We sell radio-controlled toys to supermarket and electronics chains. They reopen prices every year, so an aircraft that starts out dear does not stay listed. We need a toy quadcopter with a WiFi camera for beginners of fourteen and over. They fly it in living rooms and in the garden on calm, dry days, and watch the picture on their own phone. Beginners hit walls and land hard. They also swap batteries often, and must do so without tools.

The handset (2.4 GHz) and the USB charger exist already. The charger takes one 3.7 V lithium cell through a keyed two-pin plug with 1 mm round contacts at 2.5 mm pitch. The cell is charged outside the aircraft.

Our maker is a plastics moulder with hand assembly benches. Its moulds are two-plate, with two slides at most, and nobody solders on the final line. The aircraft with battery and camera should cost no more than 11 US dollars ex works.

| Need | Target or limit |
|---|---|
| Yearly volume | 100,000 |
| Plan size over everything | 360 x 360 mm at most |
| Height, standing | 120 mm at most |
| Flying mass | 150 g at most |
| Full thrust | at least 1.3 times the weight |
| Hover on one charge, camera on | at least 4 min |
| Camera tilt, set by hand | level to at least 40° down, stays as set |
| Lens housing over the floor, at any tilt | at least 15 mm |
| Level landing on a hard floor | 1 m/s, no damage |
| Bump into a wall on one corner | 1 m/s, blades touch nothing |
| Blocked rotor | power off within 0.5 s |

**Design reasoning**

**What the limits ask of each rotor**

At the 150 g limit, 1.3 times the weight is 195 g of thrust, or 49 g a rotor. I size each rotor for 50 g. Two knocks set the structure, both worked with the 132 g that I tally at the end. A level landing at 1 m/s, stopped over about 3 mm of leg flex, peaks at 0.132 kg × 1² / 0.003 m = 44 N, or 11 N a leg. A wall at 1 m/s puts 0.132 × 1² / 2 = 0.066 J into one corner.

**Large slow propellers, so a gear stage**

The cheapest drive is a small propeller straight on a brushed motor. Ideal hover power rises as the diameter falls, so a 66 mm propeller needs about twice the power of a 136 mm one. That would take about 7 A, and a 400 mAh cell used to 80% would last under 3 minutes. The large propeller wins, but it needs 5.5 mN·m and the motor gives 1.2. Brushless motors could turn it directly, but each needs a three-phase controller, which the price does not allow.

So each rotor has a coreless 8520 motor and one spur stage of 11 and 56 teeth, module 0.3, ratio 5.09. The rotor gets 1.2 × 5.09 × 0.9 = 5.5 mN·m at 28,000 / 5.09 = 5,500 rpm, which is 3.2 W. The ideal power for 50 g on that disc is 1.8 W, so the blades need to be 58% efficient. That is fair for a moulded propeller.

In hover at 33 g the ideal power is 1.0 W a rotor. With the same blades, 90% in the gears and about 60% in the motor, the four draw about 3.5 A.

**Keeping the shaft true in a plastic pod**

The motor stands shaft down, 10.09 mm inboard of the rotor. Gear and pinion run under the pod, which keeps the drive short and open to inspection. The price is that hair and grit can reach the teeth. That stays open until a cover for the gear well is drawn.

The rotor shaft is 1.5 mm hardened stainless 420 in two oiled sintered bronze bushes, 15 mm apart between centres. Plain ABS bores would save eight bushes, but they would wear and let the mesh drift. Each bush is pressed between three lands 0.4 mm wide. A plain round seat, 0.03 mm tight, would be 0.007 mm loose at one end of the tolerances, and one tight enough there would strain the ABS by over 2% at the other. The lands are 0.06 mm tight and keep between 0.023 and 0.122 mm, because narrow lands can crush. Thrust pulls the gear's hub against the lower bush, with 0.2 mm of end play. The main gear is acetal and the pinion PA6, both moulded, so unlike plastics run together.

**Two shells instead of a frame with a cover**

A flat plate frame would need separate motor holders, wire clips and a cover. Two ABS shells, parted level at the widest line, do all of that. The lower one carries motors, bushes, board and battery, and the upper one closes the arms into tubes. Both come from two-plate moulds.

Walls are 0.9 mm and each shell has one sprue. On the upper shell the plastic runs about 130 mm from the crown to the pod's end, some 145 times the wall. That is near the limit for ABS and needs proving on the first mould.

The rotor axes form a 166 mm square, which leaves 30 mm between neighbouring propeller discs. Over the guards the aircraft measures 323 mm.

**Guards only where walls are**

A full ring round each rotor would need over twice the rim, much of it facing the body and the other rotors. I cover about 130° outboard of each rotor. Three spokes rise from the pod to a rim that lies 80.5 mm from the shaft at its middle. Spokes and rim are T sections in PP, which bends where ABS would crack.

At mid-rim there are about 10.5 mm between blade tip and rib. I estimate that 7 N closes that gap, which stores 7 × 10.5 / 2 = 37 mJ. That is little more than half of what the bump needs, and a hit near a rim corner is worse. The motor cut-off acts only once a blade has struck, so before release the rim must move outward and the spokes grow stiffer, until a rim corner takes the 1 m/s bump clear of the blades. That may take up to 360 - 323 = 37 mm of plan size and 150 - 132 = 18 g. With all 18 g used, the rotors would draw (150 / 132)^1.5 = 1.21 times as much in hover, so thrust, hover and landing must be tested with the new guards on.

**Legs set by the tilted lens**

The camera's axis lies 39 mm over the floor. Tilted 45° down, the barrel's edge reaches 21 mm below it, which leaves 18 mm. That fixes the legs at 59 mm below the belly. They are PP channels that snap into the belly on a slit peg, so a broken one is replaced without tools.

**A camera tilted by friction**

A servo would add mass and cost, and the brief asks only for a hand setting. The case turns on an 8 mm journal, clamped between two halves of a drum, with stops at level and 45°. The bracket slides into rails under the battery door and catches by a tab. Hanging it on the door keeps the belly mould simple, but the camera comes away with the door at each battery change, on its lead. The camera's case, bracket and drum are ABS, sprayed silver, with the journal and the drum's collar masked.

**Ten amps from a small cell**

The cell is a 400 mAh, 25C pouch, good for 10 A. At full throttle on a full cell the motors take 4 × 1.9 = 7.6 A and the rest about 0.3 A. The controller holds each motor to 2.4 A, so the total comes to 4 × 2.4 + 0.3 = 9.9 A. The cell has no reserve beyond that, and the shunts' error isn't in the sum, so the limit must be set lower by that error. A motor at its limit for 0.3 s counts as blocked, and all four stop.

Brushed motors need only one transistor and one flyback diode each. The slide switch carries only camera and regulator, 0.3 A, because a switch for 10 A would be large and dear.

The flight board sits in four silicone grommets, because the rotors shake the frame at 5,500 / 60 = 92 times a second and the gyro must not follow.

**Wires that plug in**

With no soldering on the line, motors, lamps, switch and camera socket arrive with leads and keyed plugs. Each hollow arm carries a 26 AWG motor pair and a thinner lamp pair, wedged into slots in two cross ribs. The motor pair loses about 0.05 V. The battery plug and its loose leads lie in a trough over the cell and lift out with it.

**Closing it up and getting back in**

Bushes go in first, then shafts with their gears from below, sleeves from above, motors, lamps, switch, camera socket and board. The upper shell closes on twelve screws. Guards, propellers and legs follow, then battery and door, and last the camera.

All 24 structural screws are one size, 1.4 x 5. Four collar-head ones hold the board. A propeller comes off with one screw. To open the shells, the legs and propellers must come off first, because each leg covers a screw and the propellers' hubs are wider than the holes in the upper shell.

**Check against the brief**

- Plan size: met, 323 mm.
- Height: met, 108 mm to the propeller hubs.
- Mass: met by tally. Shells and door 44 g, drives 24, propellers 8, guards 15, legs 8, electronics 10, battery 11 and camera 12 make 132 g. I had aimed for 115 g.
- Thrust: to be tested. 200 / 132 = 1.5 times the weight, but only 200 / 150 = 1.33 times if the new guards use up the mass limit.
- Hover: to be tested. With 0.3 A for camera and regulator, 0.4 Ah × 0.8 / 3.8 A = 5 min. At 150 g it is 0.4 Ah × 0.8 / (3.5 × 1.21 + 0.3) A = 4.2 min, which leaves little for a weak cell.
- Camera tilt: range met, 0 to 45°. Whether it stays as set is to be tested.
- Lens housing over the floor: met, 18 mm at the lowest tilt.
- Landing at 1 m/s: to be tested. The legs' snaps have little to spare: the splayed leg turns its 11 N into about 11 × 31 / 7.5 = 45 N at the peg, and I estimate that a snap lets go at 60 N. The 3 mm of flex is assumed, so the leg's stiffness has to be worked out. A stiffer leg needs deeper barbs.
- Wall bump at 1 m/s: missed. I expect the guard to reach the blades from about 0.5 m/s near a rim corner.
- Blocked rotor: to be tested. 0.3 s is planned, and it rests on firmware still to be written.
- Battery change without tools: met, with a door that a thumb releases and a plug pulled by hand.
- Charger: met, with one 3.7 V cell and the given plug.
- Handset: not shown. The radio is 2.4 GHz too, but the firmware must also speak the handset's protocol.
- Picture on the phone: to be tested, once an app is matched to the WiFi module.
- Volume: right in kind, but 100,000 a year isn't shown. The plastic pieces are moulded, the bushes sintered and the shafts made from wire. Mould cavities and bench time are still to be planned.
- Moulds: two-plate for the shells. On the other pieces I have yet to count the slides, at most two each.
- Price: not costed. That must be done against the 11 dollars before any mould is ordered. Brushed motors, the hand-set camera, the single screw size and the two-plate moulds serve it.

The model doesn't have the guards that the wall bump needs. How far the rim moves outward and how stiff the spokes become has still to be worked out for a hit near a rim corner, and then tried.

design.py (build123d, millimetres) builds the pieces and their assembly, and ends with product, the parts list, where each made piece names the folder of its shop programs. Its other words: bodies: what moves as one, the first standing still; joins: how the copies of a body hold; joints: a tree, each at 0 in the pose drawn; holds_by: the pair that keeps a setting, or hand, or load; stops: copies that meet at the end of a range; couples: gears, screws, belts and cables; cables: drawn only; order: each copy with the way it comes from, and how far; show: about six seconds of the product at work; yearly: how many are made in a year; spec: the ratings, loads, sizes and flows of such a product; drives: what moves each axis; balances: it walks, flies, swims or balances; tolerances: datums, sizes and fits that matter, by piece. Part 1 of 2:

FILE: design.py
"""Toy quadcopter with WiFi camera: four geared brushed rotors on a two-shell X frame, standing on its legs, nose toward -y."""
import copy
import functools
import math

from build123d import *


# ---- Airframe. Heights count from the seam between the shells; along an arm, x runs outward from the middle.
SEAM = 74  # over the floor
ROTOR_SQUARE = 166
ROTOR = ROTOR_SQUARE / math.sqrt(2)
ARM_ANGLES = (-45, -135, 135, 45)  # front left, front right, rear right, rear left
WALL = 0.9
RIB = 0.9
DRAFT, DEEP_DRAFT = 0.6, 1
UPPER, LOWER = 1, -1
OVERRUN = 1.5  # each half ellipse starts so far past the seam, which gives the rim its draft
ARM_ROWS = [  # x, half width, height of the upper half ellipse, depth of the lower one
    (-7, 41, 20.8, 20.9), (0, 46, 21, 21), (7, 41, 20.8, 20.9), (14, 30, 20.1, 20.6), (21, 21.4, 18.8, 20),
    (28, 16.5, 17.3, 19.2), (35, 14.1, 15.7, 18.3), (42, 12.6, 14.2, 17.4), (49, 11.4, 12.9, 16.3), (56, 10.5, 11.8, 14.7),
    (63, 9.8, 11, 13), (70, 9.3, 10.3, 11.5), (77, 8.9, 9.7, 10.4), (84, 8.6, 9.3, 9.6), (91, 8.4, 9, 9.1),
    (98, 8.4, 8.8, 8.8), (103, 9.2, 8.7, 8.8), (108, 11.1, 8.6, 8.8), (113, 12.5, 8.5, 8.8), (ROTOR, 12.8, 8.5, 8.8)]
BELLY = -15
ARM_RIBS = (ARM_ROWS[8], ARM_ROWS[12])  # cross ribs, whose ears locate the upper shell
RIB_EAR = 1.5
WIRE_SLOTS, WIRE_SLOT_DEPTH, WIRE_Z = ((-3, 0.9), (0, 1.2), (3, 0.9)), 3.5, -2.5  # y and width at the wires, which wedge into them

# ---- Tapping screws 1.4 and their bosses
SCREW_D, SCREW_HEAD_D, SCREW_HEAD_H = 1.4, 2.7, 1.16
SCREW_L = 5
PILOT_D, CLEAR_D, WELL_D = 1.1, 1.6, 3.1
BOSS_D, WELL_BOSS_D = 3.2, 4.9
PILOT_DEPTH = SCREW_L + 0.6  # from the head's seat
SEAT = 1.2  # plastic under a head
SPIGOT = 1.0
SHELL_SCREWS = ((31.5, 2), (99.6, -5.4))  # x, height of the seat; the inner one lies under the leg
POD_SCREW_R, POD_SCREW_SEAT = 8.4, SEAT
GUARD_SCREW_R = 13

# ---- Drive: module 0.3, 11 and 56 teeth
MODULE, PINION_TEETH, GEAR_TEETH, SHIFT, BACKLASH, PRESSURE_ANGLE = 0.3, 11, 56, 0.3, 0.06, 20
RATIO = GEAR_TEETH / PINION_TEETH
MESH_PLAY = 0.04  # the teeth neither bottom nor lose contact with the centres 0.1 off either way
MOTOR = ROTOR - MODULE * (PINION_TEETH + GEAR_TEETH) / 2 - MESH_PLAY
GEAR_Z = -8  # underside of pinion, skirt and guard ring
GEAR_LIFT, GEAR_FACE, GEAR_WEB, GEAR_RIM_D, GEAR_HUB_D, GEAR_HUB_H = 0.2, 2.2, 1.0, 14, 3.6, 2.8
GEAR_HOLE_D, GEAR_HOLE_R = 3, 4.4
GEAR_ANGLES = (0, 31, 77, 40)
PINION_FACE = 3
PRESS = 0.06  # metal in a moulded bore
BORE_BAND, SEAT_BAND, KNURL_BAND, BUSH_BAND = (-0.032, 0.032), (-0.037, 0.037), (0, 0.05), (0, 0.025)  # limits of the press fits, under and over
POD_CEILING = -4.6
POD_FLOOR = POD_CEILING + WALL
GEAR_WELL_D, PINION_WELL_D = 18.8, 5
SKIRT_D = 20.8
POD_HOLE_D, POD_HOLE_R, POD_HOLE_ANGLES = 2.4, 6, (-105, -55, 55, 105)
MOTOR_D, MOTOR_L, MOTOR_SHAFT_D, MOTOR_SHAFT_L = 8.5, 20, 1, 4.4  # coreless 8520
TERMINAL = (-2, 1.5, 1.5)  # x, y to each side, height over the end cap
SOCKET_D, SOCKET_BORE, SOCKET_TOP = 10.8, 9, 3.5
SOCKET_RIB_D, SOCKET_LAND, SOCKET_GRIP = 1.1, 2, 0.2  # four crush ribs
TOWER_D, TOWER_BORE, TOWER_TOP = 6.6, 4, 12
BUSH_D, BUSH_BORE, BUSH_L, BUSH_PROUD = 4.6, 1.56, 2, 0.2
BUSH_LAND, BUSH_RELIEF = 0.4, 0.1  # width of the seat's three crush lands, and its clearance between them
SHAFT_D, SHAFT_L, SHAFT_Z, SHAFT_CHAMFER = 1.5, 28, -8.3, 0.2
KNURL_D, KNURL_L, FLAT_DEPTH, FLAT_L = 1.6, 3, 0.25, 4.5  # the gear's end and the sleeve's; only the smooth one passes the bushes
SLEEVE_Z = TOWER_TOP + BUSH_PROUD  # the gear is pressed along its knurl until 0.2 of end play is left
SLEEVE_D, SLEEVE_L, SLEEVE_PEG_D, SLEEVE_PEG_L = 4.4, 8.3, 3.2, 7
PROP_Z = SLEEVE_Z + SLEEVE_L
CROSS_SCREW_Z, CROSS_SCREW_SEAT = 3, 2.7

# ---- Motor hump of the upper shell: height, x of the middle, half length, half width
HUMP_ROWS = [(1.5, 110, 13.4, 7.8), (19.5, 110.2, 11.8, 6.2)]
HUMP_EDGE = 2.4
HUMP_VENTS = (-2.2, 0, 2.2)
SLEEVE_HOLE_D = 5.4

# ---- Vents
SLIT = 1.0
UPPER_VENTS, UPPER_VENT_Y, UPPER_VENT_L = (85, 88, 91, 94), 4.6, 2.2
LOWER_VENTS, LOWER_VENT_W, LOWER_VENT_ANGLE = ((53.5, 7.4, 4), (57.5, 7, 4.4), (62, 6.6, 4), (66, 6.3, 2.6)), 1.4, 40  # x, y, length
WAIST_SLITS = (((26.3, -10.5), (24.9, 0), (26.3, 10.5)), ((28.8, -10), (27.2, 0), (28.8, 10)))
BELLY_SLITS = (((19.2, 5.5), (19.7, 10.8), (21, 15.8)), ((14.4, 12.8), (15.4, 17), (17.1, 20.8)))

# ---- Lamps
LAMP_X, LAMP_Z = 91.4, -3.2
LED_D, LED_FLANGE_D, LED_FLANGE_H, LED_H, LED_LEAD, LED_PITCH = 3, 3.8, 1, 5.16, 4, 2.5
LAMP_BOSS_D = 5.2

# ---- Propeller
PROP_D = 136
HUB_D, HUB_H, HUB_BORE, HUB_BORE_DEPTH, BLADE_Z = 8, 13, 3.3, 10.5, 6.5
BLADE_PLAN = [(2.6, 2.8), (12, 5.4), (PROP_D / 2, 4.1), (PROP_D / 2, -6.7), (14.5, -13), (2.6, -2.8)]
BLADE_ROWS = [(2.4, 6.5, -15, 25, 1.7), (35, 5.5, -11.2, 20, 1.2), (70, 4.6, -7, 14, 0.9)]  # radius, leading and trailing edge, pitch, thickness
BLADE_LAND, BLADE_CAMBER, TIP_R = 0.7, 0.05, 3
PROP_ANGLES = (43, 118, 58, 128)

# ---- Guard: a part of a bowl about the rotor's axis
BOWL_FLAT, BOWL_R = 14, 87
GUARD_T, GUARD_EDGE = 1, 0.4
GUARD_RIB, GUARD_CREST = 1.7, ((16.5, 7.4), (50, 6), (82.5, 4.8))  # a rib on spokes and rim: its width at the ring; radius and height over the bowl
RIM_RIB_INSET = 1.3
RIM_R, RIM_CENTRE, RIM_W, RIM_CORNER = 73.5, 7, 3.4, 13
SPOKE_ANGLE, SPOKE_OFFSET, SPOKE_W, MIDDLE_SPOKE_W, SPOKE_FILLET = 68, 2.3, 4.2, 3.8, 6.5
RING_D, RING_BORE, RING_ANGLE = 26, SKIRT_D + 0.2, 112
RING_H, RING_TAPER, GUARD_SINK, LUG_END = 4, 4.5, 1.8, GUARD_SCREW_R + BOSS_D / 2
TOOTH_ANGLE, TOOTH_W, TOOTH_REACH, SILL_H = 99, 4, 0.7, 1.2  # the ring's ends snap over two sills of the skirt, 16 behind the lug

# ---- Leg: depth under the belly, x of the channel's edges, x of its crest, half width, fullness
LEG_ROWS = [(0, 32.5, 48, 7.3, 0.45), (-5, 39, 52.3, 7, 0.5), (-11, 45, 57, 6.5, 0.55), (-19, 52.3, 62.5, 5.8, 0.6), (-29, 60, 68.5, 5.3, 0.65),
            (-39, 66.2, 73.2, 4.9, 0.7), (-46, 69.7, 75.9, 4.7, 0.7), (-52, 71.9, 77.8, 4.7, 0.7)]
LEG_H = SEAM + BELLY
LEG_WALL, LEG_CREST_WALL = 0.9, 1.2
HAUNCH, HAUNCH_L = 0.6, 11  # toward the root the walls grow by that share
SOLE, SOLE_HOLLOW, SOLE_LAND = (73, 84.3, 9, 0.9), (73, 79.5, 6.6, 0.75), 1
ROOT_X, ROOT_T = 28, 1.8
LEG_PEG_X, LEG_PEG_D, LEG_PEG_BORE, LEG_SOCKET_D, LEG_SOCKET_H, LEG_PIN_L = 40.5, 6.4, 4, 6.5, 10, 3
LEG_SLIT, LEG_SLIT_L, LEG_PEG_ROOT = 1.6, 10, 0.4  # the slit lies along the arm, so that a landing bends the prongs edgewise
LEG_BARB, LEG_BARB_W, LEG_BARB_RAMP, LEG_HEAD_H = 0.55, 3.4, 0.3, 2.4  # on with about 12 N, off with about 60 N

# ---- Battery bay. A trough over the cell stows the plug and both its leads, which reach well out of the belly.
CELL = (20, 37, 9)  # 902035 pouch with its protection board
BAY_W, BAY_FRONT, BAY_REAR, BAY_TOP = 21, -21, 17, -4
NOSE_L, NOSE_PLAY = 12, 0.3  # the roof keeps the cell's nose down, and lets its tail rise with the door's
TROUGH, TROUGH_TOP = (15, 33), 0
LEAD_HOLE, LEAD_HOLE_SIZE = (3, -9), (5, 7.4)  # lets the socket through
PLUG_X, PLUG_SECTION, PLUG_PITCH = -4.1, (6.4, 4), 2.5
PLUG_L, INLET_L, PLUG_NOSE, PLUG_GRIP = 8, 9, 4.5, 0.015

# ---- Its door slides aft. Two square latches hold it until a thumb on the ribs presses its tail in.
DOOR_T = 1.0
FLOOR = BELLY + DOOR_T
DOOR_W, DOOR_FRONT, DOOR_REAR, DOOR_CORNER, DOOR_GAP, LEAD_IN = 22.8, -21.4, 22.6, 24.8, 0.2, 0.4
HOOKS, HOOK_L, HOOK_REACH, DOOR_TRAVEL = (-17.5, 2.1), 2.6, 1.3, 3
NOTCH_L = (3.2, 4.2)
HOOK_T, HOOK_WINDOW_H, HOOK_PLAY = 1.2, 1.6, 0.15
TAIL_ROOT, TAIL_SLOPE = HOOKS[1], 0.06  # room for the tail to give
LATCH_X, LATCH_W, LATCH_TIP, LATCH_BAR, LATCH_POST = 7, 2.2, BAY_REAR + 0.1, (18.8, 19.8), (20, 21.3)  # y of its tip, of the shell's bar and of its post
LATCH_Z, LATCH_DEPTH, LATCH_LIFT = 3.15, 0.75, 1.1  # its arm's underside over the belly, its tooth, its free way up
GRIP_RIBS, GRIP_L, GRIP_H = (13.5, 15.5, 17.5), 7.5, 0.6
RAIL_IN, RAIL_SLOT, RAIL_OUT, RAIL_GAP, RAIL_EDGE = 6.2, 7.8, 8.8, 1.7, 0.5  # two rows, 14 between their slots
RAILS = ((-13, -3.1, 0.5), (BAY_REAR, 10, 7.5))  # open end of the slot, its closed end, end of the rail
CATCH_SLOTS, CATCH_SLOT = (2.6, 6.7), (4.6, 1.6)
BARB_L, CAMERA_BARB = 1.2, (0.7, (-0.55, -0.25))  # height, crest; the camera comes off when its tab is lifted

# ---- Flight board. It floats in four grommets, whose screws stop on the posts.
BOARD, BOARD_T, BOARD_R, BOARD_Z = 40, 0.8, 4, 3
BOARD_TOP = BOARD_Z + BOARD_T
BOARD_SCREWS, BOARD_HOLE_D = [(x, y) for y in (-15.5, 15.5) for x in (-7.5, 7.5)], 4
GROMMET_D, GROMMET_LIP, POST_D, POST_BOSS_D, COLLAR_HEAD = 5.2, 0.9, 2.8, 4.4, (4.6, 0.3)  # the lips are 1.05 when free
POST_TOP = BOARD_TOP + GROMMET_LIP
MOTOR_HEADER, TWO_PIN_HEADER, THREE_PIN_HEADER = (7.5, 3.8, 6), (4.25, 3.2, 4.1), (5.5, 3.2, 4.1)  # JST EH and Molex PicoBlade
MOTOR_PITCH, FINE_PITCH, HEADER_WALL, PLUG_HEAD = 2.5, 1.25, 0.5, 2
MOTOR_HEADER_X = 21  # along each arm, plus at +y
EDGE_ROW = 17.2
LAMP_HEADERS = [(sx * EDGE_ROW, sy * 7) for sx, sy in ((1, -1), (-1, -1), (-1, 1), (1, 1))]
SWITCH_HEADER, CAMERA_HEADER = (-EDGE_ROW, 0), (EDGE_ROW, 0)
BATTERY_PADS = ((3, -11.6), (3, -7.8))  # plus, minus
AERIAL_PAD = (0, 17.5)

# ---- Switch, trapped between the shells at the tail, and camera socket
SWITCH_Y, SWITCH_BODY, SWITCH_KNOB, SWITCH_KNOB_L, SWITCH_TRAVEL = 28.4, (3.8, 8.6, 3.6), 1.5, 3, 2  # SS12D00G3
KNOB_NOTCH, KNOB_SILL = ((0, SWITCH_Y + 1.5), (SWITCH_KNOB + SWITCH_TRAVEL + 0.6, 4)), -(SWITCH_BODY[0] + SWITCH_KNOB) / 2 - 0.25
PIN_L, PIN_PITCH = 3.5, 2.5
JACK_AT, JACK_BODY, JACK_MOUTH = (14.6, -7.7), (3.6, 6.4, 7.5), (2.4, 4.8, 3)
JACK_TOP, JACK_PLAY = BELLY + JACK_BODY[2] + 0.05, 0.2
JACK_EAR, JACK_SEAT, JACK_HOOK, JACK_HOOK_W = 0.6, 2, 0.5, 2.4  # its ears take the plug's pull and two hooks its push

# ---- Camera, about its tilt axis: x across, y up, z along the lens
CAMERA_AT = (3, -21.5, 39)
TILT = 45  # down from level
CASE_W, CASE_H, CASE_HALF, CASE_R, CASE_WALL, CASE_END, CASE_DRAFT = 32, 26, 10, 3, 1.1, 1, 1
BARREL_D, BARREL_END, BARREL_LIP, APERTURE_D, APERTURE_Z = 24, 19, 1.6, 7.4, 16.5
CASE_SCREWS, CASE_SCREW_SEAT = ((12.7, -9.7), (-12.7, 9.7)), -SPIGOT - SEAT
SPINE_AT, SPINE, SPINE_H = (-2.5, 2), (4.8, 18), 3
AERIAL_HOLE, AERIAL_HOLE_D = (10.5, -2), 1.2
MODULE_BOARD, MODULE_Z, MODULE_NOTCH, MODULE_RIBS, LENS_D = (28, 22, 1), 2.5, 5, (-7, 7), 7
MODULE_GRIP, MODULE_GRIP_INSET, MODULE_GRIP_RAMP = 0.05, 3, 2  # its crush ribs: how tight, how far from the board's corner, their lead-in
MODULE_PLAY = 0.15  # behind its board, so that the case closes on its seam
JOURNAL_D, JOURNAL_BORE, FLANGE_D, FLANGE_X, FLANGE_T = 8, 4.6, 10.4, -17.9, 1.2
TONGUE_Y, TONGUE_W, TONGUE_ROOT, TONGUE_L, STOP_START, STOP_T = -1.8, 4, 3, 7.5, 4.2, 1.4
DRUM_D, DRUM_IN, DRUM_STEP, DRUM_OUT, DRUM_END_D, DRUM_WALL, COLLAR = 24, -16.3, -23.6, -26, 22.6, 1.1, 1.4
DRUM_SCREWS, DRUM_GAP, DRUM_HOLE_D = ((-20, -8), (-20, 8)), 0.3, 3.4
PLATE_W, PLATE_T, PLATE_L, TAB_W, TAB_L, TAB_R = 15.5, 1.45, 18, 11.2, 26, 1.5
CRUSH_X, CRUSH_W, CRUSH = 3, 0.7, 0.08  # two ribs bear on the door and wedge the plate into its rails
PLATE_TOP = SEAM + BELLY - CAMERA_AT[2] - RAIL_GAP + PLATE_T
ELBOW_X, ELBOW_R, ELBOW_T, ELBOW_L = -13, 8.4, 2.8, 7


# ---- Features that many pieces share
def drafted(sketch, z0, z1, draft=DRAFT, mode=Mode.ADD):
    """Extrudes the sketch from z0 to z1, narrowing by the draft on its way."""
    extrude(sketch.moved(Pos(0, 0, z0)), abs(z1 - z0), dir=(0, 0, math.copysign(1, z1 - z0)), taper=draft, mode=mode)


def peg(at, d, z0, z1, draft=DRAFT, mode=Mode.ADD):
    """A round boss, d across at z0."""
    end = d - 2 * abs(z1 - z0) * math.tan(math.radians(draft))
    with Locations((*at, (z0 + z1) / 2)):
        if draft:
            Cone(*((d / 2, end / 2) if z1 > z0 else (end / 2, d / 2)), abs(z1 - z0), mode=mode)
        else:
            Cylinder(d / 2, abs(z1 - z0), mode=mode)


def pad(at, size, z0, z1, draft=DRAFT, mode=Mode.ADD):
    """A rectangular boss or rib of that size at z0."""
    with BuildSketch() as plan:
        with Locations(at):
            Rectangle(*size)
    drafted(plan.sketch, z0, z1, draft, mode)


bore = functools.partial(peg, mode=Mode.SUBTRACT)
pocket = functools.partial(pad, mode=Mode.SUBTRACT)


def turned(profile, axis=Axis.Z, plane=Plane.XZ, mode=Mode.ADD):
    """Revolves a polygon."""
    with BuildSketch(plane) as section:
        Polygon(*profile, align=None)
    revolve(section.sketch, axis, mode=mode)


def polar(x, radius, angle):
    """A point on a circle about (x, 0)."""
    return x + radius * math.cos(math.radians(angle)), radius * math.sin(math.radians(angle))


def grown(size, by):
    return size[0] + 2 * by, size[1] + 2 * by


# ---- Shells
def half_ellipse(start, end, bulge):
    start, end = Vector(start), Vector(end)
    return Bezier(start, start + 2 * Vector(bulge), end + 2 * Vector(bulge), end, weights=[3, 1, 1, 3])


def arm_section(x, half_width, height, side):
    with BuildSketch(Plane.YZ.offset(x)) as section:
        with BuildLine():
            skin = half_ellipse((half_width, -side * OVERRUN), (-half_width, -side * OVERRUN), (0, side * height))
            Line(skin @ 1, skin @ 0)
        make_face()
    return section.sketch


@functools.cache
def arm_body(side, inset=0.0):
    """One arm with its pod, so far inside the skin, mitred to meet its neighbours."""
    sections = []
    for before, (x, half_width, height, depth), after in zip(ARM_ROWS[:1] + ARM_ROWS, ARM_ROWS, ARM_ROWS[1:] + ARM_ROWS[-1:]):
        slant = math.hypot(1, (after[1] - before[1]) / (after[0] - before[0]))
        sections.append(arm_section(x, half_width - inset * slant, (height if side == UPPER else depth) - inset, side))
    with BuildPart() as body:
        loft(sections)
        revolve(split(sections[-1].face(), Plane.XZ, mode=Mode.PRIVATE), Axis((ROTOR, 0, 0), (0, 0, 1)), 180)
        for flank in (1, -1):
            split(bisect_by=Plane((0, 0, 0), z_dir=(1, flank, 0)))
        if side == LOWER:
            split(bisect_by=Plane.XY.offset(BELLY + inset))
    return body.part


def four(arm):
    return [Rot(0, 0, angle) * copy.deepcopy(arm) for angle in ARM_ANGLES]


def trimmed(fittings, side, *bodies):
    """Inner fittings, less what would break through the skin."""
    with BuildPart() as outside:
        pad((ROTOR / 2 + 15, 0), (ROTOR + 10, 60), 0, side * 40, draft=0)
        add([arm_body(side, WALL / 2), *bodies], mode=Mode.SUBTRACT)
    return fittings - outside.part


def hump_body(inset=0.0):
    """The hump over motor and bearing tower."""
    with BuildPart() as hump:
        for z, x, half_length, half_width in HUMP_ROWS:
            with BuildSketch(Plane.XY.offset(z - inset)):
                with BuildLine():
                    for end in (1, -1):
                        half_ellipse((x, end * (inset - half_width)), (x, end * (half_width - inset)), (end * (half_length - inset), 0))
                make_face()
        loft()
        fillet(hump.faces().sort_by(Axis.Z)[-1].edges(), HUMP_EDGE - inset)
    return hump.part


def upper_arm():
    with BuildPart() as fittings:
        for x, seat in SHELL_SCREWS:
            peg((x, 0), BOSS_D, seat + SEAT, HUMP_ROWS[-1][0], -DRAFT)
        pad((SHELL_SCREWS[1][0] - BOSS_D / 2, 0), (BOSS_D, RIB), 3, HUMP_ROWS[-1][0], -DRAFT)
        peg((ROTOR + POD_SCREW_R, 0), WELL_BOSS_D, 0, 8, -DRAFT)
        pad((ROTOR + POD_SCREW_R + 3, 0), (2, 2.4), 0, 4, -DRAFT)
        for angle in (60, 120, 240, 300):  # centre the motor's upper end
            peg(polar(MOTOR, MOTOR_D / 2 + 0.7, angle), 1, POD_FLOOR + MOTOR_L - 2.5, HUMP_ROWS[-1][0], -4)
    with BuildPart() as arm:
        add(arm_body(UPPER))
        add(hump_body())
        add([arm_body(UPPER, WALL), hump_body(WALL)], mode=Mode.SUBTRACT)
        split(bisect_by=Plane.XY)
        add(trimmed(fittings.part, UPPER, hump_body(WALL / 2)))
        peg((MOTOR, 0), 1.6, POD_FLOOR + MOTOR_L + 0.2, HUMP_ROWS[-1][0] - WALL / 2, -DRAFT)  # holds the motor down
        for x, seat in SHELL_SCREWS:
            bore((x, 0), PILOT_D, seat + SEAT, seat + PILOT_DEPTH, 0)
        bore((ROTOR + POD_SCREW_R, 0), WELL_D, POD_SCREW_SEAT, 9, -DRAFT)
        bore((ROTOR + POD_SCREW_R, 0), CLEAR_D, 0, POD_SCREW_SEAT, 0)
        bore((ROTOR, 0), SLEEVE_HOLE_D, TOWER_TOP, HUMP_ROWS[-1][0] + 1, 0)
        with BuildSketch(Plane.XY.offset(1)):
            with Locations(*[(x, flank * UPPER_VENT_Y) for x in UPPER_VENTS for flank in (1, -1)]):
                SlotOverall(UPPER_VENT_L, SLIT + 0.2, rotation=90)
        extrude(amount=10, mode=Mode.SUBTRACT)
        with BuildSketch(Plane.XY.offset(TOWER_TOP)):
            with Locations(*[(MOTOR + 3.8, y) for y in HUMP_VENTS]):
                SlotOverall(3.6, SLIT)
        extrude(amount=10, mode=Mode.SUBTRACT)
    return arm.part


def make_upper_shell():
    with BuildPart() as rib:  # holds the switch down
        pad((0, SWITCH_Y), (RIB, SWITCH_BODY[2] + 1), 0, HUMP_ROWS[-1][0], -DRAFT)
        add(four(arm_body(UPPER, WALL / 2)), mode=Mode.INTERSECT)
    with BuildPart() as shell:
        add(four(upper_arm()))
        add(rib.part)
    return shell.part


def lower_fittings():
    """What stands inside an arm of the lower shell."""
    with BuildPart() as fittings:
        peg((ROTOR, 0), SKIRT_D, POD_FLOOR, GEAR_Z, -DRAFT)
        peg((MOTOR, 0), SOCKET_D, SOCKET_TOP, GEAR_Z, -DEEP_DRAFT)
        peg((ROTOR, 0), TOWER_D, TOWER_TOP, POD_CEILING, -DEEP_DRAFT)
        pad(((MOTOR + ROTOR) / 2 + 1, 0), (3, RIB), SOCKET_TOP - 1, POD_CEILING, -DRAFT)
        peg((ROTOR + POD_SCREW_R, 0), BOSS_D, 0, POD_CEILING, -DRAFT)
        pad((ROTOR + POD_SCREW_R, 0), (11, RIB), -0.5, POD_CEILING, -DRAFT)
        for x, seat in SHELL_SCREWS:
            peg((x, 0), WELL_BOSS_D + 0.2, seat + SEAT + SPIGOT, BELLY, -DRAFT)
        peg((LEG_PEG_X, 0), LEG_SOCKET_D + 2 * WALL, BELLY + LEG_SOCKET_H, BELLY, -DEEP_DRAFT)
        peg((LAMP_X, 0), LAMP_BOSS_D, LAMP_Z - LED_FLANGE_H, BELLY, -DRAFT)
        for x, half_width, *_ in ARM_RIBS:
            pad((x, 0), (RIB, 2 * half_width), 0, BELLY, -DRAFT)
            with BuildSketch(Plane.YZ.offset(x)):
                with Locations((0, RIB_EAR / 2)):
                    Trapezoid(2 * (half_width - WALL - 0.3), RIB_EAR, 70)
            extrude(amount=RIB / 2, both=True)
            with BuildSketch(Plane.YZ.offset(x)):
                Polygon((3.8 - half_width, 0), (half_width - 3.8, 0), (half_width - 3.2, RIB_EAR), (3.2 - half_width, RIB_EAR), align=None)
                for y, width in WIRE_SLOTS:
                    Polygon((y - width / 2 + 0.05, -WIRE_SLOT_DEPTH), (y + width / 2 - 0.05, -WIRE_SLOT_DEPTH), (y + width / 2 + 0.2, 0), (y - width / 2 - 0.2, 0), align=None)
            extrude(amount=RIB, both=True, mode=Mode.SUBTRACT)
    return trimmed(fittings.part, LOWER)


def tooth_windows():
    """Two notches that come down through the skirt and leave a sill for each tooth of the guard."""
    with BuildSketch() as plan:
        with Locations(*[Pos(ROTOR, 0) * Rot(0, 0, flank * TOOTH_ANGLE) * Pos(SKIRT_D / 2 - 0.65, 0) for flank in (1, -1)]):
            Rectangle(1.6, TOOTH_W + 0.6)
    with BuildPart() as windows:
        drafted(plan.sketch, GEAR_Z + SILL_H, 0, -DRAFT)
    return windows.part


def bush_seat():
    """The plan of a bush's seat: three narrow lands that crush on the bush, and clearance between them."""
    with BuildSketch() as plan:
        Circle(BUSH_D / 2 + BUSH_RELIEF)
        with PolarLocations(BUSH_D / 2, 3):
            Rectangle(1, BUSH_LAND, mode=Mode.SUBTRACT)
        Circle((BUSH_D - PRESS) / 2)
    return plan.sketch.moved(Pos(ROTOR, 0))


def lower_arm():
    guard_top = GEAR_Z + RING_H
    with BuildPart() as arm:
        add(arm_body(LOWER))
        peg((ROTOR, 0), SKIRT_D, GEAR_Z, POD_FLOOR + 1, -DRAFT)
        peg((MOTOR, 0), PINION_WELL_D + 2 * WALL, GEAR_Z, POD_FLOOR, -DRAFT)
        # Lug for the guard's screw, and two pads on which its ring stops
        with BuildSketch(mode=Mode.PRIVATE) as lug:
            with Locations((ROTOR + GUARD_SCREW_R - 1.2, 0)):
                SlotCenterToCenter(2.4, BOSS_D)
        drafted(lug.sketch, 0, guard_top)
        for angle in (SPOKE_ANGLE, -SPOKE_ANGLE):
            peg(polar(ROTOR, SKIRT_D / 2 + 0.8, angle), 2.4, guard_top, 0, -DRAFT)
        add(arm_body(LOWER, WALL), mode=Mode.SUBTRACT)
        split(bisect_by=Plane.XY, keep=Keep.BOTTOM)
        add(lower_fittings())
        # Gear well, motor socket with four ribs, and the two bush seats
        bore((ROTOR, 0), GEAR_WELL_D, GEAR_Z, POD_CEILING, DEEP_DRAFT)
        bore((MOTOR, 0), PINION_WELL_D, GEAR_Z, POD_FLOOR)
        bore((MOTOR, 0), SOCKET_BORE, POD_FLOOR, SOCKET_TOP, -DRAFT)
        for angle in (45, 135, 225, 315):
            at = polar(MOTOR, (MOTOR_D - SOCKET_GRIP + SOCKET_RIB_D) / 2, angle)
            peg(at, SOCKET_RIB_D, POD_FLOOR, POD_FLOOR + SOCKET_LAND, 0)
            peg(at, SOCKET_RIB_D, POD_FLOOR + SOCKET_LAND, SOCKET_TOP - 1, 2)
        bore((ROTOR, 0), TOWER_BORE, TOWER_TOP, POD_CEILING, DRAFT)
        for mouth, ledge in ((POD_CEILING, POD_CEILING + BUSH_L - BUSH_PROUD), (TOWER_TOP, TOWER_TOP - BUSH_L + BUSH_PROUD)):
            drafted(bush_seat(), mouth, ledge, 0, Mode.SUBTRACT)
        add(tooth_windows(), mode=Mode.SUBTRACT)
        with Locations(*[Pos(ROTOR, 0, POD_FLOOR) * Rot(0, 0, angle) * Pos(POD_HOLE_R, 0) for angle in POD_HOLE_ANGLES]):
            Cylinder(POD_HOLE_D / 2, 3 * WALL, mode=Mode.SUBTRACT)
        # Screws, leg socket and lamp
        for x, seat in SHELL_SCREWS:
            bore((x, 0), WELL_D, seat, BELLY, -DRAFT)
            bore((x, 0), CLEAR_D, seat, seat + SEAT, 0)
            bore((x, 0), BOSS_D + 0.15, seat + SEAT, seat + SEAT + SPIGOT, -3)
        bore((ROTOR + POD_SCREW_R, 0), PILOT_D, 0, POD_CEILING, 0)
        bore((ROTOR + GUARD_SCREW_R, 0), PILOT_D, guard_top, GEAR_Z + GUARD_SINK + PILOT_DEPTH, 0)
        bore((LEG_PEG_X, 0), LEG_SOCKET_D, BELLY + LEG_SOCKET_H, BELLY, -DRAFT)
        bore((LEG_PEG_X, 0), LEG_SOCKET_D + 3 * LEG_PEG_ROOT, BELLY, BELLY + 2 * LEG_PEG_ROOT, 45)
        bore((LAMP_X, 0), LED_D + 0.06, LAMP_Z - LED_FLANGE_H, BELLY, -DEEP_DRAFT)
        with BuildSketch():
            for x, y, length in LOWER_VENTS:
                for flank in (1, -1):
                    with Locations((x, flank * y)):
                        SlotOverall(length, LOWER_VENT_W, rotation=-flank * LOWER_VENT_ANGLE)
        extrude(amount=BELLY, mode=Mode.SUBTRACT)
    return arm.part


def slit(points):
    """A curved vent through three points."""
    with BuildSketch() as vent:
        with BuildLine() as path:
            ThreePointArc(*points)
        SlotArc(path.edge(), SLIT)
    return vent.sketch


def hook_windows():
    """Where the door's hooks slide, and the notches through which they enter: middle and size of each."""
    x, width = BAY_W / 2 + (HOOK_REACH + 1) / 2, HOOK_REACH + 1.4
    for flank in (1, -1):
        for y, notch in zip(HOOKS, NOTCH_L):
            length = HOOK_L + DOOR_GAP + notch
            yield ((flank * x, y - HOOK_L / 2 + length / 2 - DOOR_GAP / 2), (width, length + DOOR_GAP)), ((flank * x, y + HOOK_L / 2 + DOOR_GAP + notch / 2), (width, notch))


def latch_ways():
    """The holes before and behind each bar, in which a latch's tooth and post move: middle and size of each."""
    for flank in (1, -1):
        for y0, y1 in ((BAY_REAR - DOOR_GAP, LATCH_BAR[0]), (LATCH_BAR[1], LATCH_POST[1] + DOOR_TRAVEL + DOOR_GAP)):
            yield (flank * LATCH_X, (y0 + y1) / 2), (LATCH_W + 3 * DOOR_GAP, y1 - y0)


def tail_room(more=0.0):
    """The wedge into which the door's tail is pressed, grown by so much."""
    start, end = HOOKS[1] + HOOK_L / 2 + NOTCH_L[1], 2 * BAY_REAR
    with BuildPart() as room:
        with BuildSketch(Plane.YZ):
            Polygon((start, BELLY), (end, BELLY), *[(y, FLOOR + TAIL_SLOPE * (y - TAIL_ROOT) + more) for y in (end, start)], align=None)
        extrude(amount=DOOR_W / 2 + DOOR_GAP + more, both=True)
    return room.part


def trough(more=0.0):
    """The room over the cell, grown by so much."""
    with BuildSketch() as plan:
        SlotOverall(*grown(TROUGH, more)[::-1], rotation=90)
    with BuildPart() as room:
        drafted(plan.sketch, FLOOR + CELL[2], TROUGH_TOP + more)
    return room.part


def switch_cradle():
    """Ribs under, beside and behind the switch; those behind it take the finger's push."""
    half, back = SWITCH_BODY[1] / 2 + 0.1, SWITCH_Y - SWITCH_BODY[2] - 0.1
    with BuildPart() as cradle:
        for flank in (1, -1):
            pad((flank * (half + RIB / 2), SWITCH_Y), (RIB, 2 * (SWITCH_Y - back + RIB)), 0, BELLY, -DRAFT)
            for y, length in ((back - RIB / 2, RIB), (SWITCH_Y + 0.6, 3)):
                pad((flank * (half - 0.3), y), (2, length), 0, BELLY, -DRAFT)
    return cradle.part


def jack_seat():
    """A seat for the camera socket's ears, and a sprung hook over each of its ends."""
    end, top = JACK_BODY[1] / 2 + 0.1, JACK_TOP
    with BuildPart() as seat:
        with BuildSketch(Plane.YZ.offset(JACK_AT[0])):
            for way in (1, -1):
                outline = ((end, BELLY + WALL), (end + 1.15, BELLY + WALL), (end + RIB, top + 1.8), (end + 0.2, top + 1.8), (end - JACK_HOOK - 0.1, top + 0.4), (end - JACK_HOOK - 0.1, top), (end, top))
                Polygon(*[(JACK_AT[1] + way * y, z) for y, z in outline[::way]], align=None)
        extrude(amount=JACK_HOOK_W, both=True)
        pad(JACK_AT, (JACK_HOOK_W, 4 * end), BELLY, 0, mode=Mode.INTERSECT)
        pad(JACK_AT, grown(JACK_BODY, WALL + JACK_PLAY + 0.1), BELLY + WALL / 2, BELLY + JACK_SEAT)
    return seat.part


def make_lower_shell():
    bay_at, bay_size = (0, (BAY_FRONT + BAY_REAR) / 2), (BAY_W, BAY_REAR - BAY_FRONT)
    shoulder = BOARD_Z - GROMMET_LIP
    with BuildPart() as floor:
        pad((0, 0), (BAY_W + 4.4, 60), BELLY, FLOOR + DOOR_T, 0)
        add([tail_room(DOOR_T), switch_cradle()])
    with BuildPart() as bay:
        add(four(arm_body(LOWER, WALL / 2)))
        add(floor.part, mode=Mode.INTERSECT)
        pad(bay_at, grown(bay_size, WALL), FLOOR, BAY_TOP + WALL)
        add([trough(WALL), jack_seat()])
        for at in BOARD_SCREWS:
            peg(at, POST_BOSS_D, shoulder, BAY_TOP + WALL / 2, -DRAFT)
            peg(at, POST_D, shoulder, POST_TOP, DEEP_DRAFT)
    with BuildPart() as openings:
        # Room for the cell and its leads
        pad(bay_at, bay_size, FLOOR, BAY_TOP)
        pocket((0, BAY_FRONT), (2 * BAY_W, 2 * NOSE_L), BAY_TOP, FLOOR + CELL[2] + NOSE_PLAY)
        add(trough())
        pad(LEAD_HOLE, LEAD_HOLE_SIZE, TROUGH_TOP - 0.1, TROUGH_TOP + WALL, 0)
        # The door's rebate, open to the rear, and the ways of its hooks and latches
        pad((0, DOOR_FRONT - DOOR_GAP + 25), (DOOR_W + 2 * DOOR_GAP, 50), BELLY - 1, FLOOR, 0)
        add(tail_room())
        for window, notch in hook_windows():
            pad(*window, FLOOR, FLOOR + HOOK_WINDOW_H, 0)
            pad(*notch, BELLY - 1, FLOOR, 0)
        for way in latch_ways():
            pad(*way, FLOOR, BELLY + LATCH_Z + HOOK_T + LATCH_LIFT)
        for at in BOARD_SCREWS:
            peg(at, PILOT_D, POST_TOP, POST_TOP - PILOT_DEPTH, 0)
        # Seats of switch and camera socket
        pad((0, SWITCH_Y - SWITCH_BODY[2] / 2), grown(SWITCH_BODY[1:], 0.1), -SWITCH_BODY[0], 0, -DRAFT)
        pad(*KNOB_NOTCH, KNOB_SILL, 0, 0)
        pad(JACK_AT, grown(JACK_BODY, JACK_PLAY), BELLY, JACK_TOP)
    vents = [slit([(sx * x, y) for x, y in points]) for points in WAIST_SLITS for sx in (1, -1)]
    vents += [slit([(sx * x, sy * y) for x, y in points]) for points in BELLY_SLITS for sx in (1, -1) for sy in (1, -1)]
    with BuildPart() as shell:
        add(four(lower_arm()))
        add(bay.part)
        add(openings.part, mode=Mode.SUBTRACT)
        extrude([vent.face() for vent in vents], 1 - BELLY, dir=(0, 0, -1), mode=Mode.SUBTRACT)
    return shell.part


def barb(plane, width, height, crest):
    """A catch whose ramps rise to a land between the two ends of crest."""
    with BuildSketch(plane) as section:
        Polygon((-BARB_L / 2, -0.3), (BARB_L / 2, -0.3), (BARB_L / 2, 0.1), (crest[1], height + 0.1), (crest[0], height + 0.1), (-BARB_L / 2, 0.1), align=None)
    extrude(section.sketch, width / 2, both=True)


def rail_slot(flank, mouth, stop):
    """The front slot follows the taper of the camera's plate, in width and in thickness, behind a flared mouth."""
    with BuildPart() as slot:
        for y, flare in ((mouth, LEAD_IN), (mouth + 2 * LEAD_IN, 0), (stop, 0)):
            taper = (y - CAMERA_AT[1]) * math.tan(math.radians(DRAFT)) - flare
            side, lip = PLATE_W / 2 + 0.02 - taper, taper - RAIL_GAP
            with BuildSketch(Plane.XZ.offset(-y)):
                with Locations((flank * (RAIL_IN + side) / 2, (lip + DOOR_T) / 2)):
                    Rectangle(side - RAIL_IN, DOOR_T - lip)
        loft(ruled=True)
    return slot.part


def make_battery_door():
    """Its outer face lies on z = 0."""
    half, tip, catch = DOOR_W / 2, LATCH_TIP, LATCH_BAR[0] - 0.1
    with BuildPart() as rails:
        for flank in (1, -1):
            for mouth, _, end in RAILS:
                pad((flank * (RAIL_IN + RAIL_OUT) / 2, (mouth + end) / 2), (RAIL_OUT - RAIL_IN, abs(end - mouth)), 0, -RAIL_GAP - HOOK_T, 0)
        fillet(rails.edges().group_by(Axis.Z)[0], RAIL_EDGE)
    with BuildPart() as hook:
        pad((0, 0), (HOOK_REACH + DOOR_T, HOOK_L), DOOR_T + HOOK_PLAY, DOOR_T + HOOK_PLAY + HOOK_T, 0)
        chamfer(hook.edges().filter_by(Axis.X).group_by(Axis.Y)[0].sort_by(Axis.Z)[0], LEAD_IN)
    with BuildPart() as door:
        with BuildSketch():
            with BuildLine():
                Polyline((half, DOOR_CORNER), (half, DOOR_FRONT), (-half, DOOR_FRONT), (-half, DOOR_CORNER))
                ThreePointArc((-half, DOOR_CORNER), (0, DOOR_REAR), (half, DOOR_CORNER))
            make_face()
        extrude(amount=DOOR_T)
        chamfer(door.edges().filter_by(Axis.X).sort_by(Axis.Z)[-1], LEAD_IN)
        add(rails.part)
        for flank in (1, -1):
            for y in HOOKS:
                pad((flank * (half - DOOR_T / 2), y), (DOOR_T, HOOK_L), DOOR_T, 2 * DOOR_T, 0)
                add(hook.part.moved(Pos(flank * (half + (HOOK_REACH - DOOR_T) / 2), y)))
            # A window over each rail's lip and under each latch frees the mould
            add(rail_slot(flank, *RAILS[0][:2]), mode=Mode.SUBTRACT)
            mouth, stop, _ = RAILS[1]
            pocket((flank * (RAIL_IN + RAIL_SLOT) / 2, (mouth + stop) / 2), (RAIL_SLOT - RAIL_IN, mouth - stop), DOOR_T, -RAIL_GAP, 0)
            pocket((flank * LATCH_X, (mouth + LATCH_POST[0]) / 2), (LATCH_W, LATCH_POST[0] - mouth), DOOR_T, 0, 0)
            # The latch reaches forward over the shell's bar: ramped in front, square behind
            with BuildSketch(Plane.YZ.offset(flank * LATCH_X)):
                Polygon((LATCH_POST[0], DOOR_T), (LATCH_POST[1], DOOR_T), (LATCH_POST[1], LATCH_Z + HOOK_T), (tip, LATCH_Z + HOOK_T), (tip, LATCH_Z),
                        (catch - 0.3, LATCH_Z - LATCH_DEPTH), (catch, LATCH_Z - LATCH_DEPTH), (catch, LATCH_Z), (LATCH_POST[0], LATCH_Z), align=None)
            extrude(amount=LATCH_W / 2, both=True)
        with BuildSketch():
            with Locations(*[(0, y) for y in GRIP_RIBS]):
                SlotOverall(GRIP_L, RIB)
        extrude(amount=-GRIP_H)
        for y in CATCH_SLOTS:
            pocket((0, y), CATCH_SLOT, 0, DOOR_T, 0)
    return door.part


# ---- Legs and guards
def arch(edge, crest, half_width, full):
    reach = edge + (crest - edge) * 4 / 3
    return (edge, half_width), (reach, full * half_width), (reach, -full * half_width), (edge, -half_width)


def leg_hollow(edge, crest, half_width, full, share=1.0):
    return edge, crest - share * LEG_CREST_WALL, half_width - share * LEG_WALL, full


def haunch(z):
    return 1 + HAUNCH * max(0, 1 + z / HAUNCH_L)


def channel(z, outer, inner):
    """A level cut through the leg: the band between two arches."""
    with BuildSketch(Plane.XY.offset(z)) as section:
        with BuildLine():
            outside, inside = Bezier(*arch(*outer)), Bezier(*arch(*inner)[::-1])
            Line(outside @ 1, inside @ 0)
            Line(inside @ 1, outside @ 0)
        make_face()
    return section.sketch


def leg_peg():
    """A slit tube, whose two barbs spring out over the rim of its socket."""
    r, top = LEG_PEG_D / 2, LEG_SOCKET_H + LEG_HEAD_H
    catch = LEG_SOCKET_H - LEG_BARB_RAMP * (LEG_SOCKET_D / 2 - r) / LEG_BARB
    with BuildPart() as tube:
        turned([(0, catch), (r, catch), (r + LEG_BARB, catch + LEG_BARB_RAMP), (r + LEG_BARB, catch + 2 * LEG_BARB_RAMP), (r - 0.2, top), (0, top)])
        pad((0, 0), (LEG_BARB_W, 2 * LEG_PEG_D), 0, top, 0, Mode.INTERSECT)
        turned([(0, 0), (r + 0.1 + LEG_PEG_ROOT, 0), (r + 0.1, LEG_PEG_ROOT), (r, catch), (r - 0.2, top), (0, top)])
        bore((0, 0), LEG_PEG_BORE, top, 0)
        pocket((0, 0), (2 * LEG_PEG_D, LEG_SLIT), top, top - LEG_SLIT_L)
    return tube.part


def make_leg():
    """Its root lies on z = 0, against the belly."""
    ankle, *ankle_arch = LEG_ROWS[-1]
    with BuildPart() as leg:
        loft([channel(z, row, leg_hollow(*row, haunch(z))) for z, *row in LEG_ROWS])
        loft([channel(ankle, ankle_arch, leg_hollow(*ankle_arch)), channel(SOLE_LAND - LEG_H, SOLE, SOLE_HOLLOW), channel(-LEG_H, SOLE, SOLE_HOLLOW)], ruled=True)
        with BuildSketch():
            with BuildLine():
                nose = Bezier(*arch(*leg_hollow(*LEG_ROWS[0][1:], share=0.1)))
                ThreePointArc(nose @ 1, (ROOT_X, 0), nose @ 0)
            make_face()
        extrude(amount=-ROOT_T)
        with Locations((LEG_PEG_X, 0)):
            add(leg_peg())
        peg((SHELL_SCREWS[0][0], 0), WELL_D + 0.2, 0, LEG_PIN_L, 3)  # clocks the leg in the screw's well
    return leg.part


def bowl_height(radius, lift=0.0):
    """The height of the guard's underside, or of a bowl so far inside it."""
    return BOWL_R - math.sqrt((BOWL_R - lift) ** 2 - (radius - BOWL_FLAT) ** 2)


def bowl_line(share, reach):
    """The guard's profile out to the radius reach, that share of its thickness over the underside."""
    flat = Line((0, share * GUARD_T), (BOWL_FLAT, share * GUARD_T))
    return TangentArc(flat @ 1, (reach, bowl_height(reach, share * GUARD_T)), tangent=(1, 0))


def sector(angle, inset=0.0):
    """A wedge about +x, its sides so far inside that angle."""
    apex, side = Vector(inset / math.sin(math.radians(angle)), 0), Vector(200, 0).rotate(Axis.Z, angle)
    return Polygon(apex, apex + Vector(side.X, -side.Y), (200, -200), (200, 200), apex + side, align=None, mode=Mode.INTERSECT)


def guard_plan():
    with BuildSketch() as windows:
        with Locations((RIM_CENTRE, 0)):
            Circle(RIM_R - RIM_W)
        sector(SPOKE_ANGLE, SPOKE_OFFSET + SPOKE_W / 2)
        fillet(windows.vertices().filter_by(lambda v: abs(v.Y) > RIM_R / 2), RIM_CORNER - RIM_W)
        Circle(RING_D / 2, mode=Mode.SUBTRACT)
        Rectangle(4 * RIM_R, MIDDLE_SPOKE_W, mode=Mode.SUBTRACT)
        fillet(windows.vertices().filter_by(lambda v: abs(v.Y) < RING_D), SPOKE_FILLET)
    with BuildSketch() as ring:
        Circle(RING_D / 2)
        sector(RING_ANGLE)
    with BuildSketch() as plan:
        with Locations((RIM_CENTRE, 0)):
            Circle(RIM_R)
        sector(SPOKE_ANGLE, SPOKE_OFFSET - SPOKE_W / 2)
        fillet(plan.vertices().filter_by(lambda v: abs(v.Y) > RIM_R / 2), RIM_CORNER)
        add(ring.sketch)
        fillet(plan.vertices().filter_by(lambda v: v.X > 0 and abs(v.Y) < RING_D), 2)
        Circle(RING_BORE / 2, mode=Mode.SUBTRACT)
        add(windows.sketch, mode=Mode.SUBTRACT)
    return plan.sketch


def rib_edge(side):
    """The plan of the guard's rib, out to its outer (1) or inner (-1) face."""
    with BuildSketch() as plan:
        with Locations((RIM_CENTRE, 0)):
            Circle(RIM_R - RIM_RIB_INSET + side * GUARD_RIB / 2)
        sector(SPOKE_ANGLE, SPOKE_OFFSET - side * GUARD_RIB / 2)
        fillet(plan.vertices().filter_by(lambda v: abs(v.Y) > RIM_R / 2), RIM_CORNER - RIM_W / 2 + side * GUARD_RIB / 2)
        if side < 0:
            Rectangle(4 * RIM_R, GUARD_RIB, mode=Mode.SUBTRACT)
    return plan.sketch


def make_guard():
    """The underside of its ring lies on z = 0. Spokes and rim are T sections, whose rib stands level with the blades at the rim."""
    reach, hub = GUARD_CREST[-1][0], GUARD_CREST[0][0]
    section = Plane.XZ.rotated((0, 0, 180))
    with BuildPart() as rib:
        drafted(rib_edge(1), 0, BOWL_R / 2)
        for window in rib_edge(-1).faces():
            drafted(window, 0, BOWL_R / 2, -DRAFT, Mode.SUBTRACT)
        with BuildSketch(section):
            with BuildLine():
                foot, crest = bowl_line(0.5, reach), ThreePointArc(*[(r, bowl_height(r) + high) for r, high in GUARD_CREST])
                Line(foot @ 1, crest @ 1)
                Polyline(crest @ 0, (LUG_END + 0.2, RING_H), (0, RING_H), (0, GUARD_T / 2))
            make_face()
        revolve(axis=Axis.Z, mode=Mode.INTERSECT)
    with BuildSketch() as roots:
        add(guard_plan())
        Circle(RING_D, mode=Mode.INTERSECT)
    with BuildPart() as ring:
        drafted(roots.sketch, GUARD_T / 2, RING_H)
        turned([(0, GUARD_T / 2), (hub + RING_TAPER, GUARD_T / 2), (hub, RING_H), (0, RING_H)], mode=Mode.INTERSECT)
    with BuildPart() as tooth:
        tip, root, foot = SKIRT_D / 2 - TOOTH_REACH, RING_BORE / 2, SILL_H + 0.05
        with BuildSketch(Plane.XZ):
            Polygon((tip, foot), (root + 1, foot), (root + 1, RING_H - LEAD_IN), (root, RING_H - LEAD_IN), (tip, foot + 0.7), align=None)
        extrude(amount=TOOTH_W / 2, both=True)
    with BuildPart() as guard:
        with BuildSketch(section):
            with BuildLine():
                under, over = bowl_line(0, reach), bowl_line(1, reach)
                Line(under @ 1, over @ 1)
                Line((0, 0), (0, GUARD_T))
            make_face()
        revolve(axis=Axis.Z)
        extrude(guard_plan(), BOWL_R, both=True, mode=Mode.INTERSECT)
        upright = guard.edges().filter_by(Axis.Z)
        concentric = guard.edges().filter_by(GeomType.CIRCLE).filter_by(lambda edge: round(edge.radius, 2) in (BOWL_FLAT, RING_BORE / 2))
        fillet(guard.edges() - upright - concentric, GUARD_EDGE)
        add([ring.part, rib.part])
        turned([(0, 0), (RING_BORE / 2, 0), (RING_BORE / 2, RING_H - LEAD_IN), (RING_BORE / 2 + LEAD_IN, RING_H), (0, RING_H)], mode=Mode.SUBTRACT)
        add([Rot(0, 0, flank * TOOTH_ANGLE) * tooth.part for flank in (1, -1)])
        bore((GUARD_SCREW_R, 0), WELL_D - 0.1, 0, GUARD_SINK, 0)
        bore((GUARD_SCREW_R, 0), CLEAR_D, 0, RING_H, 0)
    return guard.part


# ---- Rotor
def blade_line(row, face):
    """Three points on the blade's upper (1), middle (0) or lower (-1) face."""
    _, leading, trailing, pitch, thickness = row
    rise = math.tan(math.radians(pitch))
    stations = ((leading, face * BLADE_LAND / 2), ((leading + trailing) / 2, BLADE_CAMBER * (leading - trailing) + face * thickness / 2), (trailing, face * BLADE_LAND / 2))
    return [(y, BLADE_Z - 0.7 + y * rise + lift) for y, lift in stations]

def cross_hole(reach, mode=Mode.ADD):
    """The way of the cross screw through the hub, with the well for its head out to y = reach."""
    for d, start in ((CLEAR_D, CROSS_SCREW_SEAT - SCREW_L - 0.5), (WELL_D - 0.1, CROSS_SCREW_SEAT)):
        with Locations((0, (start + reach) / 2, CROSS_SCREW_Z)):
            Cylinder(d / 2, reach - start, rotation=(90, 0, 0), mode=mode)


def make_propeller_ccw():
    """It turns anticlockwise from above. Its hub stands on z = 0, and the cross screw enters from +y."""
    with BuildPart() as blade:
        for row in BLADE_ROWS:
            with BuildSketch(Plane.YZ.offset(row[0])):
                with BuildLine():
                    back, belly = ThreePointArc(*blade_line(row, 1)), ThreePointArc(*blade_line(row, -1)[::-1])
                    Line(back @ 1, belly @ 0)
                    Line(belly @ 1, back @ 0)
                make_face()
        loft()
        with BuildSketch() as plan:
            Polygon(*BLADE_PLAN[::-1], align=None)
            fillet(plan.vertices().group_by(Axis.X)[-1], TIP_R)
        extrude(amount=2 * HUB_H, both=True, mode=Mode.INTERSECT)
    with BuildPart() as prop:
        with BuildSketch(Plane.XZ):
            with BuildLine():
                Polyline((0, HUB_H), (0, 0), (HUB_D / 2 - 0.4, 0), (HUB_D / 2, BLADE_Z), (HUB_D / 2 - 0.15, HUB_H - 4))
                TangentArc((HUB_D / 2 - 0.15, HUB_H - 4), (0, HUB_H), tangent=(-0.06, 1))
            make_face()
        revolve(axis=Axis.Z)
        with PolarLocations(0, 2):
            add(blade.part)
        bore((0, 0), HUB_BORE + 0.1, 0, HUB_BORE_DEPTH)
        bore((0, 0), HUB_BORE + 0.7, 0, 0.4, 40)
        cross_hole(HUB_D, Mode.SUBTRACT)
    return prop.part


def make_propeller_cw():
    return mirror(make_propeller_ccw(), Plane.YZ)


def make_drive_sleeve():
    top, depth = SLEEVE_L + SLEEVE_PEG_L, SHAFT_Z + SHAFT_L - SLEEVE_Z
    with BuildPart() as sleeve:
        turned([(0, 0), (SLEEVE_D / 2, 0), (SLEEVE_D / 2 - 0.1, SLEEVE_L), (SLEEVE_PEG_D / 2, SLEEVE_L), (SLEEVE_PEG_D / 2 - 0.07, top - 0.4), (SLEEVE_PEG_D / 2 - 0.4, top), (0, top)])
        bore((0, 0), SHAFT_D - PRESS, 0, depth, 0)
        pad((SHAFT_D / 2, 0), (2 * FLAT_DEPTH, SHAFT_D), depth - FLAT_L + 0.3, depth, 0)  # keys on the shaft's flat
        bore((0, 0), SHAFT_D + 0.4, 0, 0.3, 40)
        with Locations((0, 0, SLEEVE_L + CROSS_SCREW_Z)):
            Cylinder(PILOT_D / 2, SLEEVE_D, rotation=(90, 0, 0), mode=Mode.SUBTRACT)
    return sleeve.part


def gear_outline(teeth, shift):
    """Involute teeth, the first one on +x."""
    pressure = math.radians(PRESSURE_ANGLE)
    pitch = MODULE * teeth / 2
    base, root, tip = pitch * math.cos(pressure), pitch - MODULE * (1.25 - shift), pitch + MODULE * (1 + shift)
    half_tooth = (MODULE * (math.pi / 2 + 2 * shift * math.tan(pressure)) - BACKLASH / 2) / (2 * pitch)

    def flank(radius, tooth, way):
        roll = math.acos(min(base / radius, 1))
        angle = 2 * math.pi * tooth / teeth + way * (half_tooth + math.tan(pressure) - pressure - math.tan(roll) + roll)
        return radius * math.cos(angle), radius * math.sin(angle)

    start = max(base, root)
    radii = (start, (start + tip) / 2, tip)
    with BuildSketch() as outline:
        with BuildLine():
            for tooth in range(teeth):
                for way in (-1, 1):
                    ThreePointArc(*[flank(radius, tooth, way) for radius in radii])
                    if root < base:
                        Line(flank(root, tooth, way), flank(base, tooth, way))
                Line(flank(tip, tooth, -1), flank(tip, tooth, 1))
                Line(flank(root, tooth, 1), flank(root, tooth + 1, -1))
        make_face()
    return outline.sketch


def make_main_gear():
    with BuildPart() as gear:
        extrude(gear_outline(GEAR_TEETH, -SHIFT), GEAR_FACE)
        bore((0, 0), GEAR_RIM_D, GEAR_FACE, GEAR_WEB, 5)
        peg((0, 0), GEAR_HUB_D, GEAR_WEB, GEAR_HUB_H, 3)
        with PolarLocations(GEAR_HOLE_R, 4):
            Hole(GEAR_HOLE_D / 2)
        Hole((KNURL_D - PRESS) / 2)
    return gear.part


def make_pinion():
    with BuildPart() as pinion:
        extrude(gear_outline(PINION_TEETH, SHIFT), PINION_FACE)
        Hole((MOTOR_SHAFT_D - PRESS) / 2)
        bore((0, 0), MOTOR_SHAFT_D + 0.3, PINION_FACE, PINION_FACE - 0.25, 40)
    return pinion.part


def make_rotor_shaft():
    """Knurled for the gear, hardened and ground, with a flat for the sleeve."""
    r, head, edge = SHAFT_D / 2, KNURL_D / 2, SHAFT_CHAMFER
    with BuildPart() as shaft:
        turned([(0, 0), (head - edge, 0), (head, edge), (head, KNURL_L), (r, KNURL_L), (r, SHAFT_L - edge), (r - edge, SHAFT_L), (0, SHAFT_L)])
        pocket((r, 0), (2 * FLAT_DEPTH, SHAFT_D), SHAFT_L - FLAT_L, SHAFT_L, 0)
    return shaft.part


def make_bush():
    with BuildPart() as bush:
        peg((0, 0), BUSH_D, 0, BUSH_L, 0)
        chamfer(bush.edges().filter_by(GeomType.CIRCLE), 0.2)
        Hole(BUSH_BORE / 2)
    return bush.part


# ---- Camera
def case_half(way):
    """The hollow half of the case on that side of its seam, with half of the journal on which it tilts."""
    with BuildPart() as journal:
        inside = WALL / 2 - CASE_W / 2
        turned([(inside, 0), (inside, JOURNAL_D / 2), (FLANGE_X, JOURNAL_D / 2), (FLANGE_X, FLANGE_D / 2), (FLANGE_X - FLANGE_T, FLANGE_D / 2), (FLANGE_X - FLANGE_T, 0)], Axis.X, Plane.XY)
        split(bisect_by=Plane.XY, keep=Keep.TOP if way > 0 else Keep.BOTTOM)
    with BuildSketch() as outer:
        RectangleRounded(CASE_W, CASE_H, CASE_R)
    with BuildSketch() as inner:
        RectangleRounded(CASE_W - 2 * CASE_WALL, CASE_H - 2 * CASE_WALL, CASE_R - CASE_WALL)
    with BuildPart() as half:
        drafted(outer.sketch, 0, way * CASE_HALF, CASE_DRAFT)
        fillet(half.faces().sort_by(Axis.Z)[-1 if way > 0 else 0].edges(), 0.5)
        drafted(inner.sketch, 0, way * (CASE_HALF - CASE_END), CASE_DRAFT, Mode.SUBTRACT)
        add(journal.part)
        with Locations((FLANGE_X, 0)):
            Cylinder(JOURNAL_BORE / 2, 8, rotation=(0, 90, 0), mode=Mode.SUBTRACT)
    return half.part


def module_ribs(z0, z1):
    """Four ribs that hold the camera module by its edges."""
    for x in MODULE_RIBS:
        for flank in (1, -1):
            pad((x, flank * (CASE_H / 2 - 1.8)), (CASE_WALL, 2.2), z0, z1, -DRAFT)


def module_grips():
    """Four crush ribs, which clock the camera module and hold its board at its two full corners."""
    x, y, root = MODULE_BOARD[0] / 2, MODULE_BOARD[1] / 2, CASE_WALL - MODULE_GRIP
    with BuildPart() as rib:
        pad((0, root - CASE_WALL / 2), (CRUSH_W, CASE_WALL), MODULE_Z, CASE_HALF - WALL / 2, -DRAFT)
        with BuildSketch(Plane.YZ):
            Polygon((-MODULE_GRIP, MODULE_Z), (root, MODULE_Z - MODULE_GRIP_RAMP), (root, MODULE_Z), align=None)
        extrude(amount=CRUSH_W / 2, both=True)
    edges = (Pos(x - MODULE_GRIP_INSET, y), Pos(x, y - MODULE_GRIP_INSET) * Rot(0, 0, -90))
    return [Rot(0, 0, turn) * edge * rib.part for turn in (0, 180) for edge in edges]


def make_camera_front():
    r = BARREL_D / 2
    with BuildPart() as front:
        add(case_half(1))
        turned([(0, CASE_HALF - WALL / 2), (r, CASE_HALF - WALL / 2), (r - 0.15, BARREL_END - BARREL_LIP), (r - 0.5, BARREL_END - BARREL_LIP), (r - 0.6, BARREL_END - 0.4), (r - 1, BARREL_END),
                (r - 2.2, BARREL_END), (r - 2.6, BARREL_END - 0.8), (APERTURE_D / 2 + 1.5, APERTURE_Z + 0.7), (APERTURE_D / 2, APERTURE_Z), (0, APERTURE_Z)])
        turned([(0, 0), (r - WALL + 0.15, 0), (r - WALL - 0.15, BARREL_END - BARREL_LIP - WALL), (r - 2.6, BARREL_END - 0.9 - WALL), (APERTURE_D / 2 + 1.5, APERTURE_Z - WALL + 0.6),
                (APERTURE_D / 2, APERTURE_Z - WALL), (APERTURE_D / 2, BARREL_END), (0, BARREL_END)], mode=Mode.SUBTRACT)
        module_ribs(MODULE_Z + MODULE_BOARD[2], CASE_HALF - WALL / 2)
        add(module_grips())
        for x, y in CASE_SCREWS:
            peg((x, y), BOSS_D, -SPIGOT, CASE_HALF - WALL / 2, -DRAFT)
            pad((x + math.copysign(1.1, x), y + math.copysign(1.1, y)), (2.4, 2.4), 0, CASE_HALF - WALL / 2, -DRAFT)
            bore((x, y), PILOT_D, -SPIGOT, CASE_SCREW_SEAT + PILOT_DEPTH, 0)
    return front.part
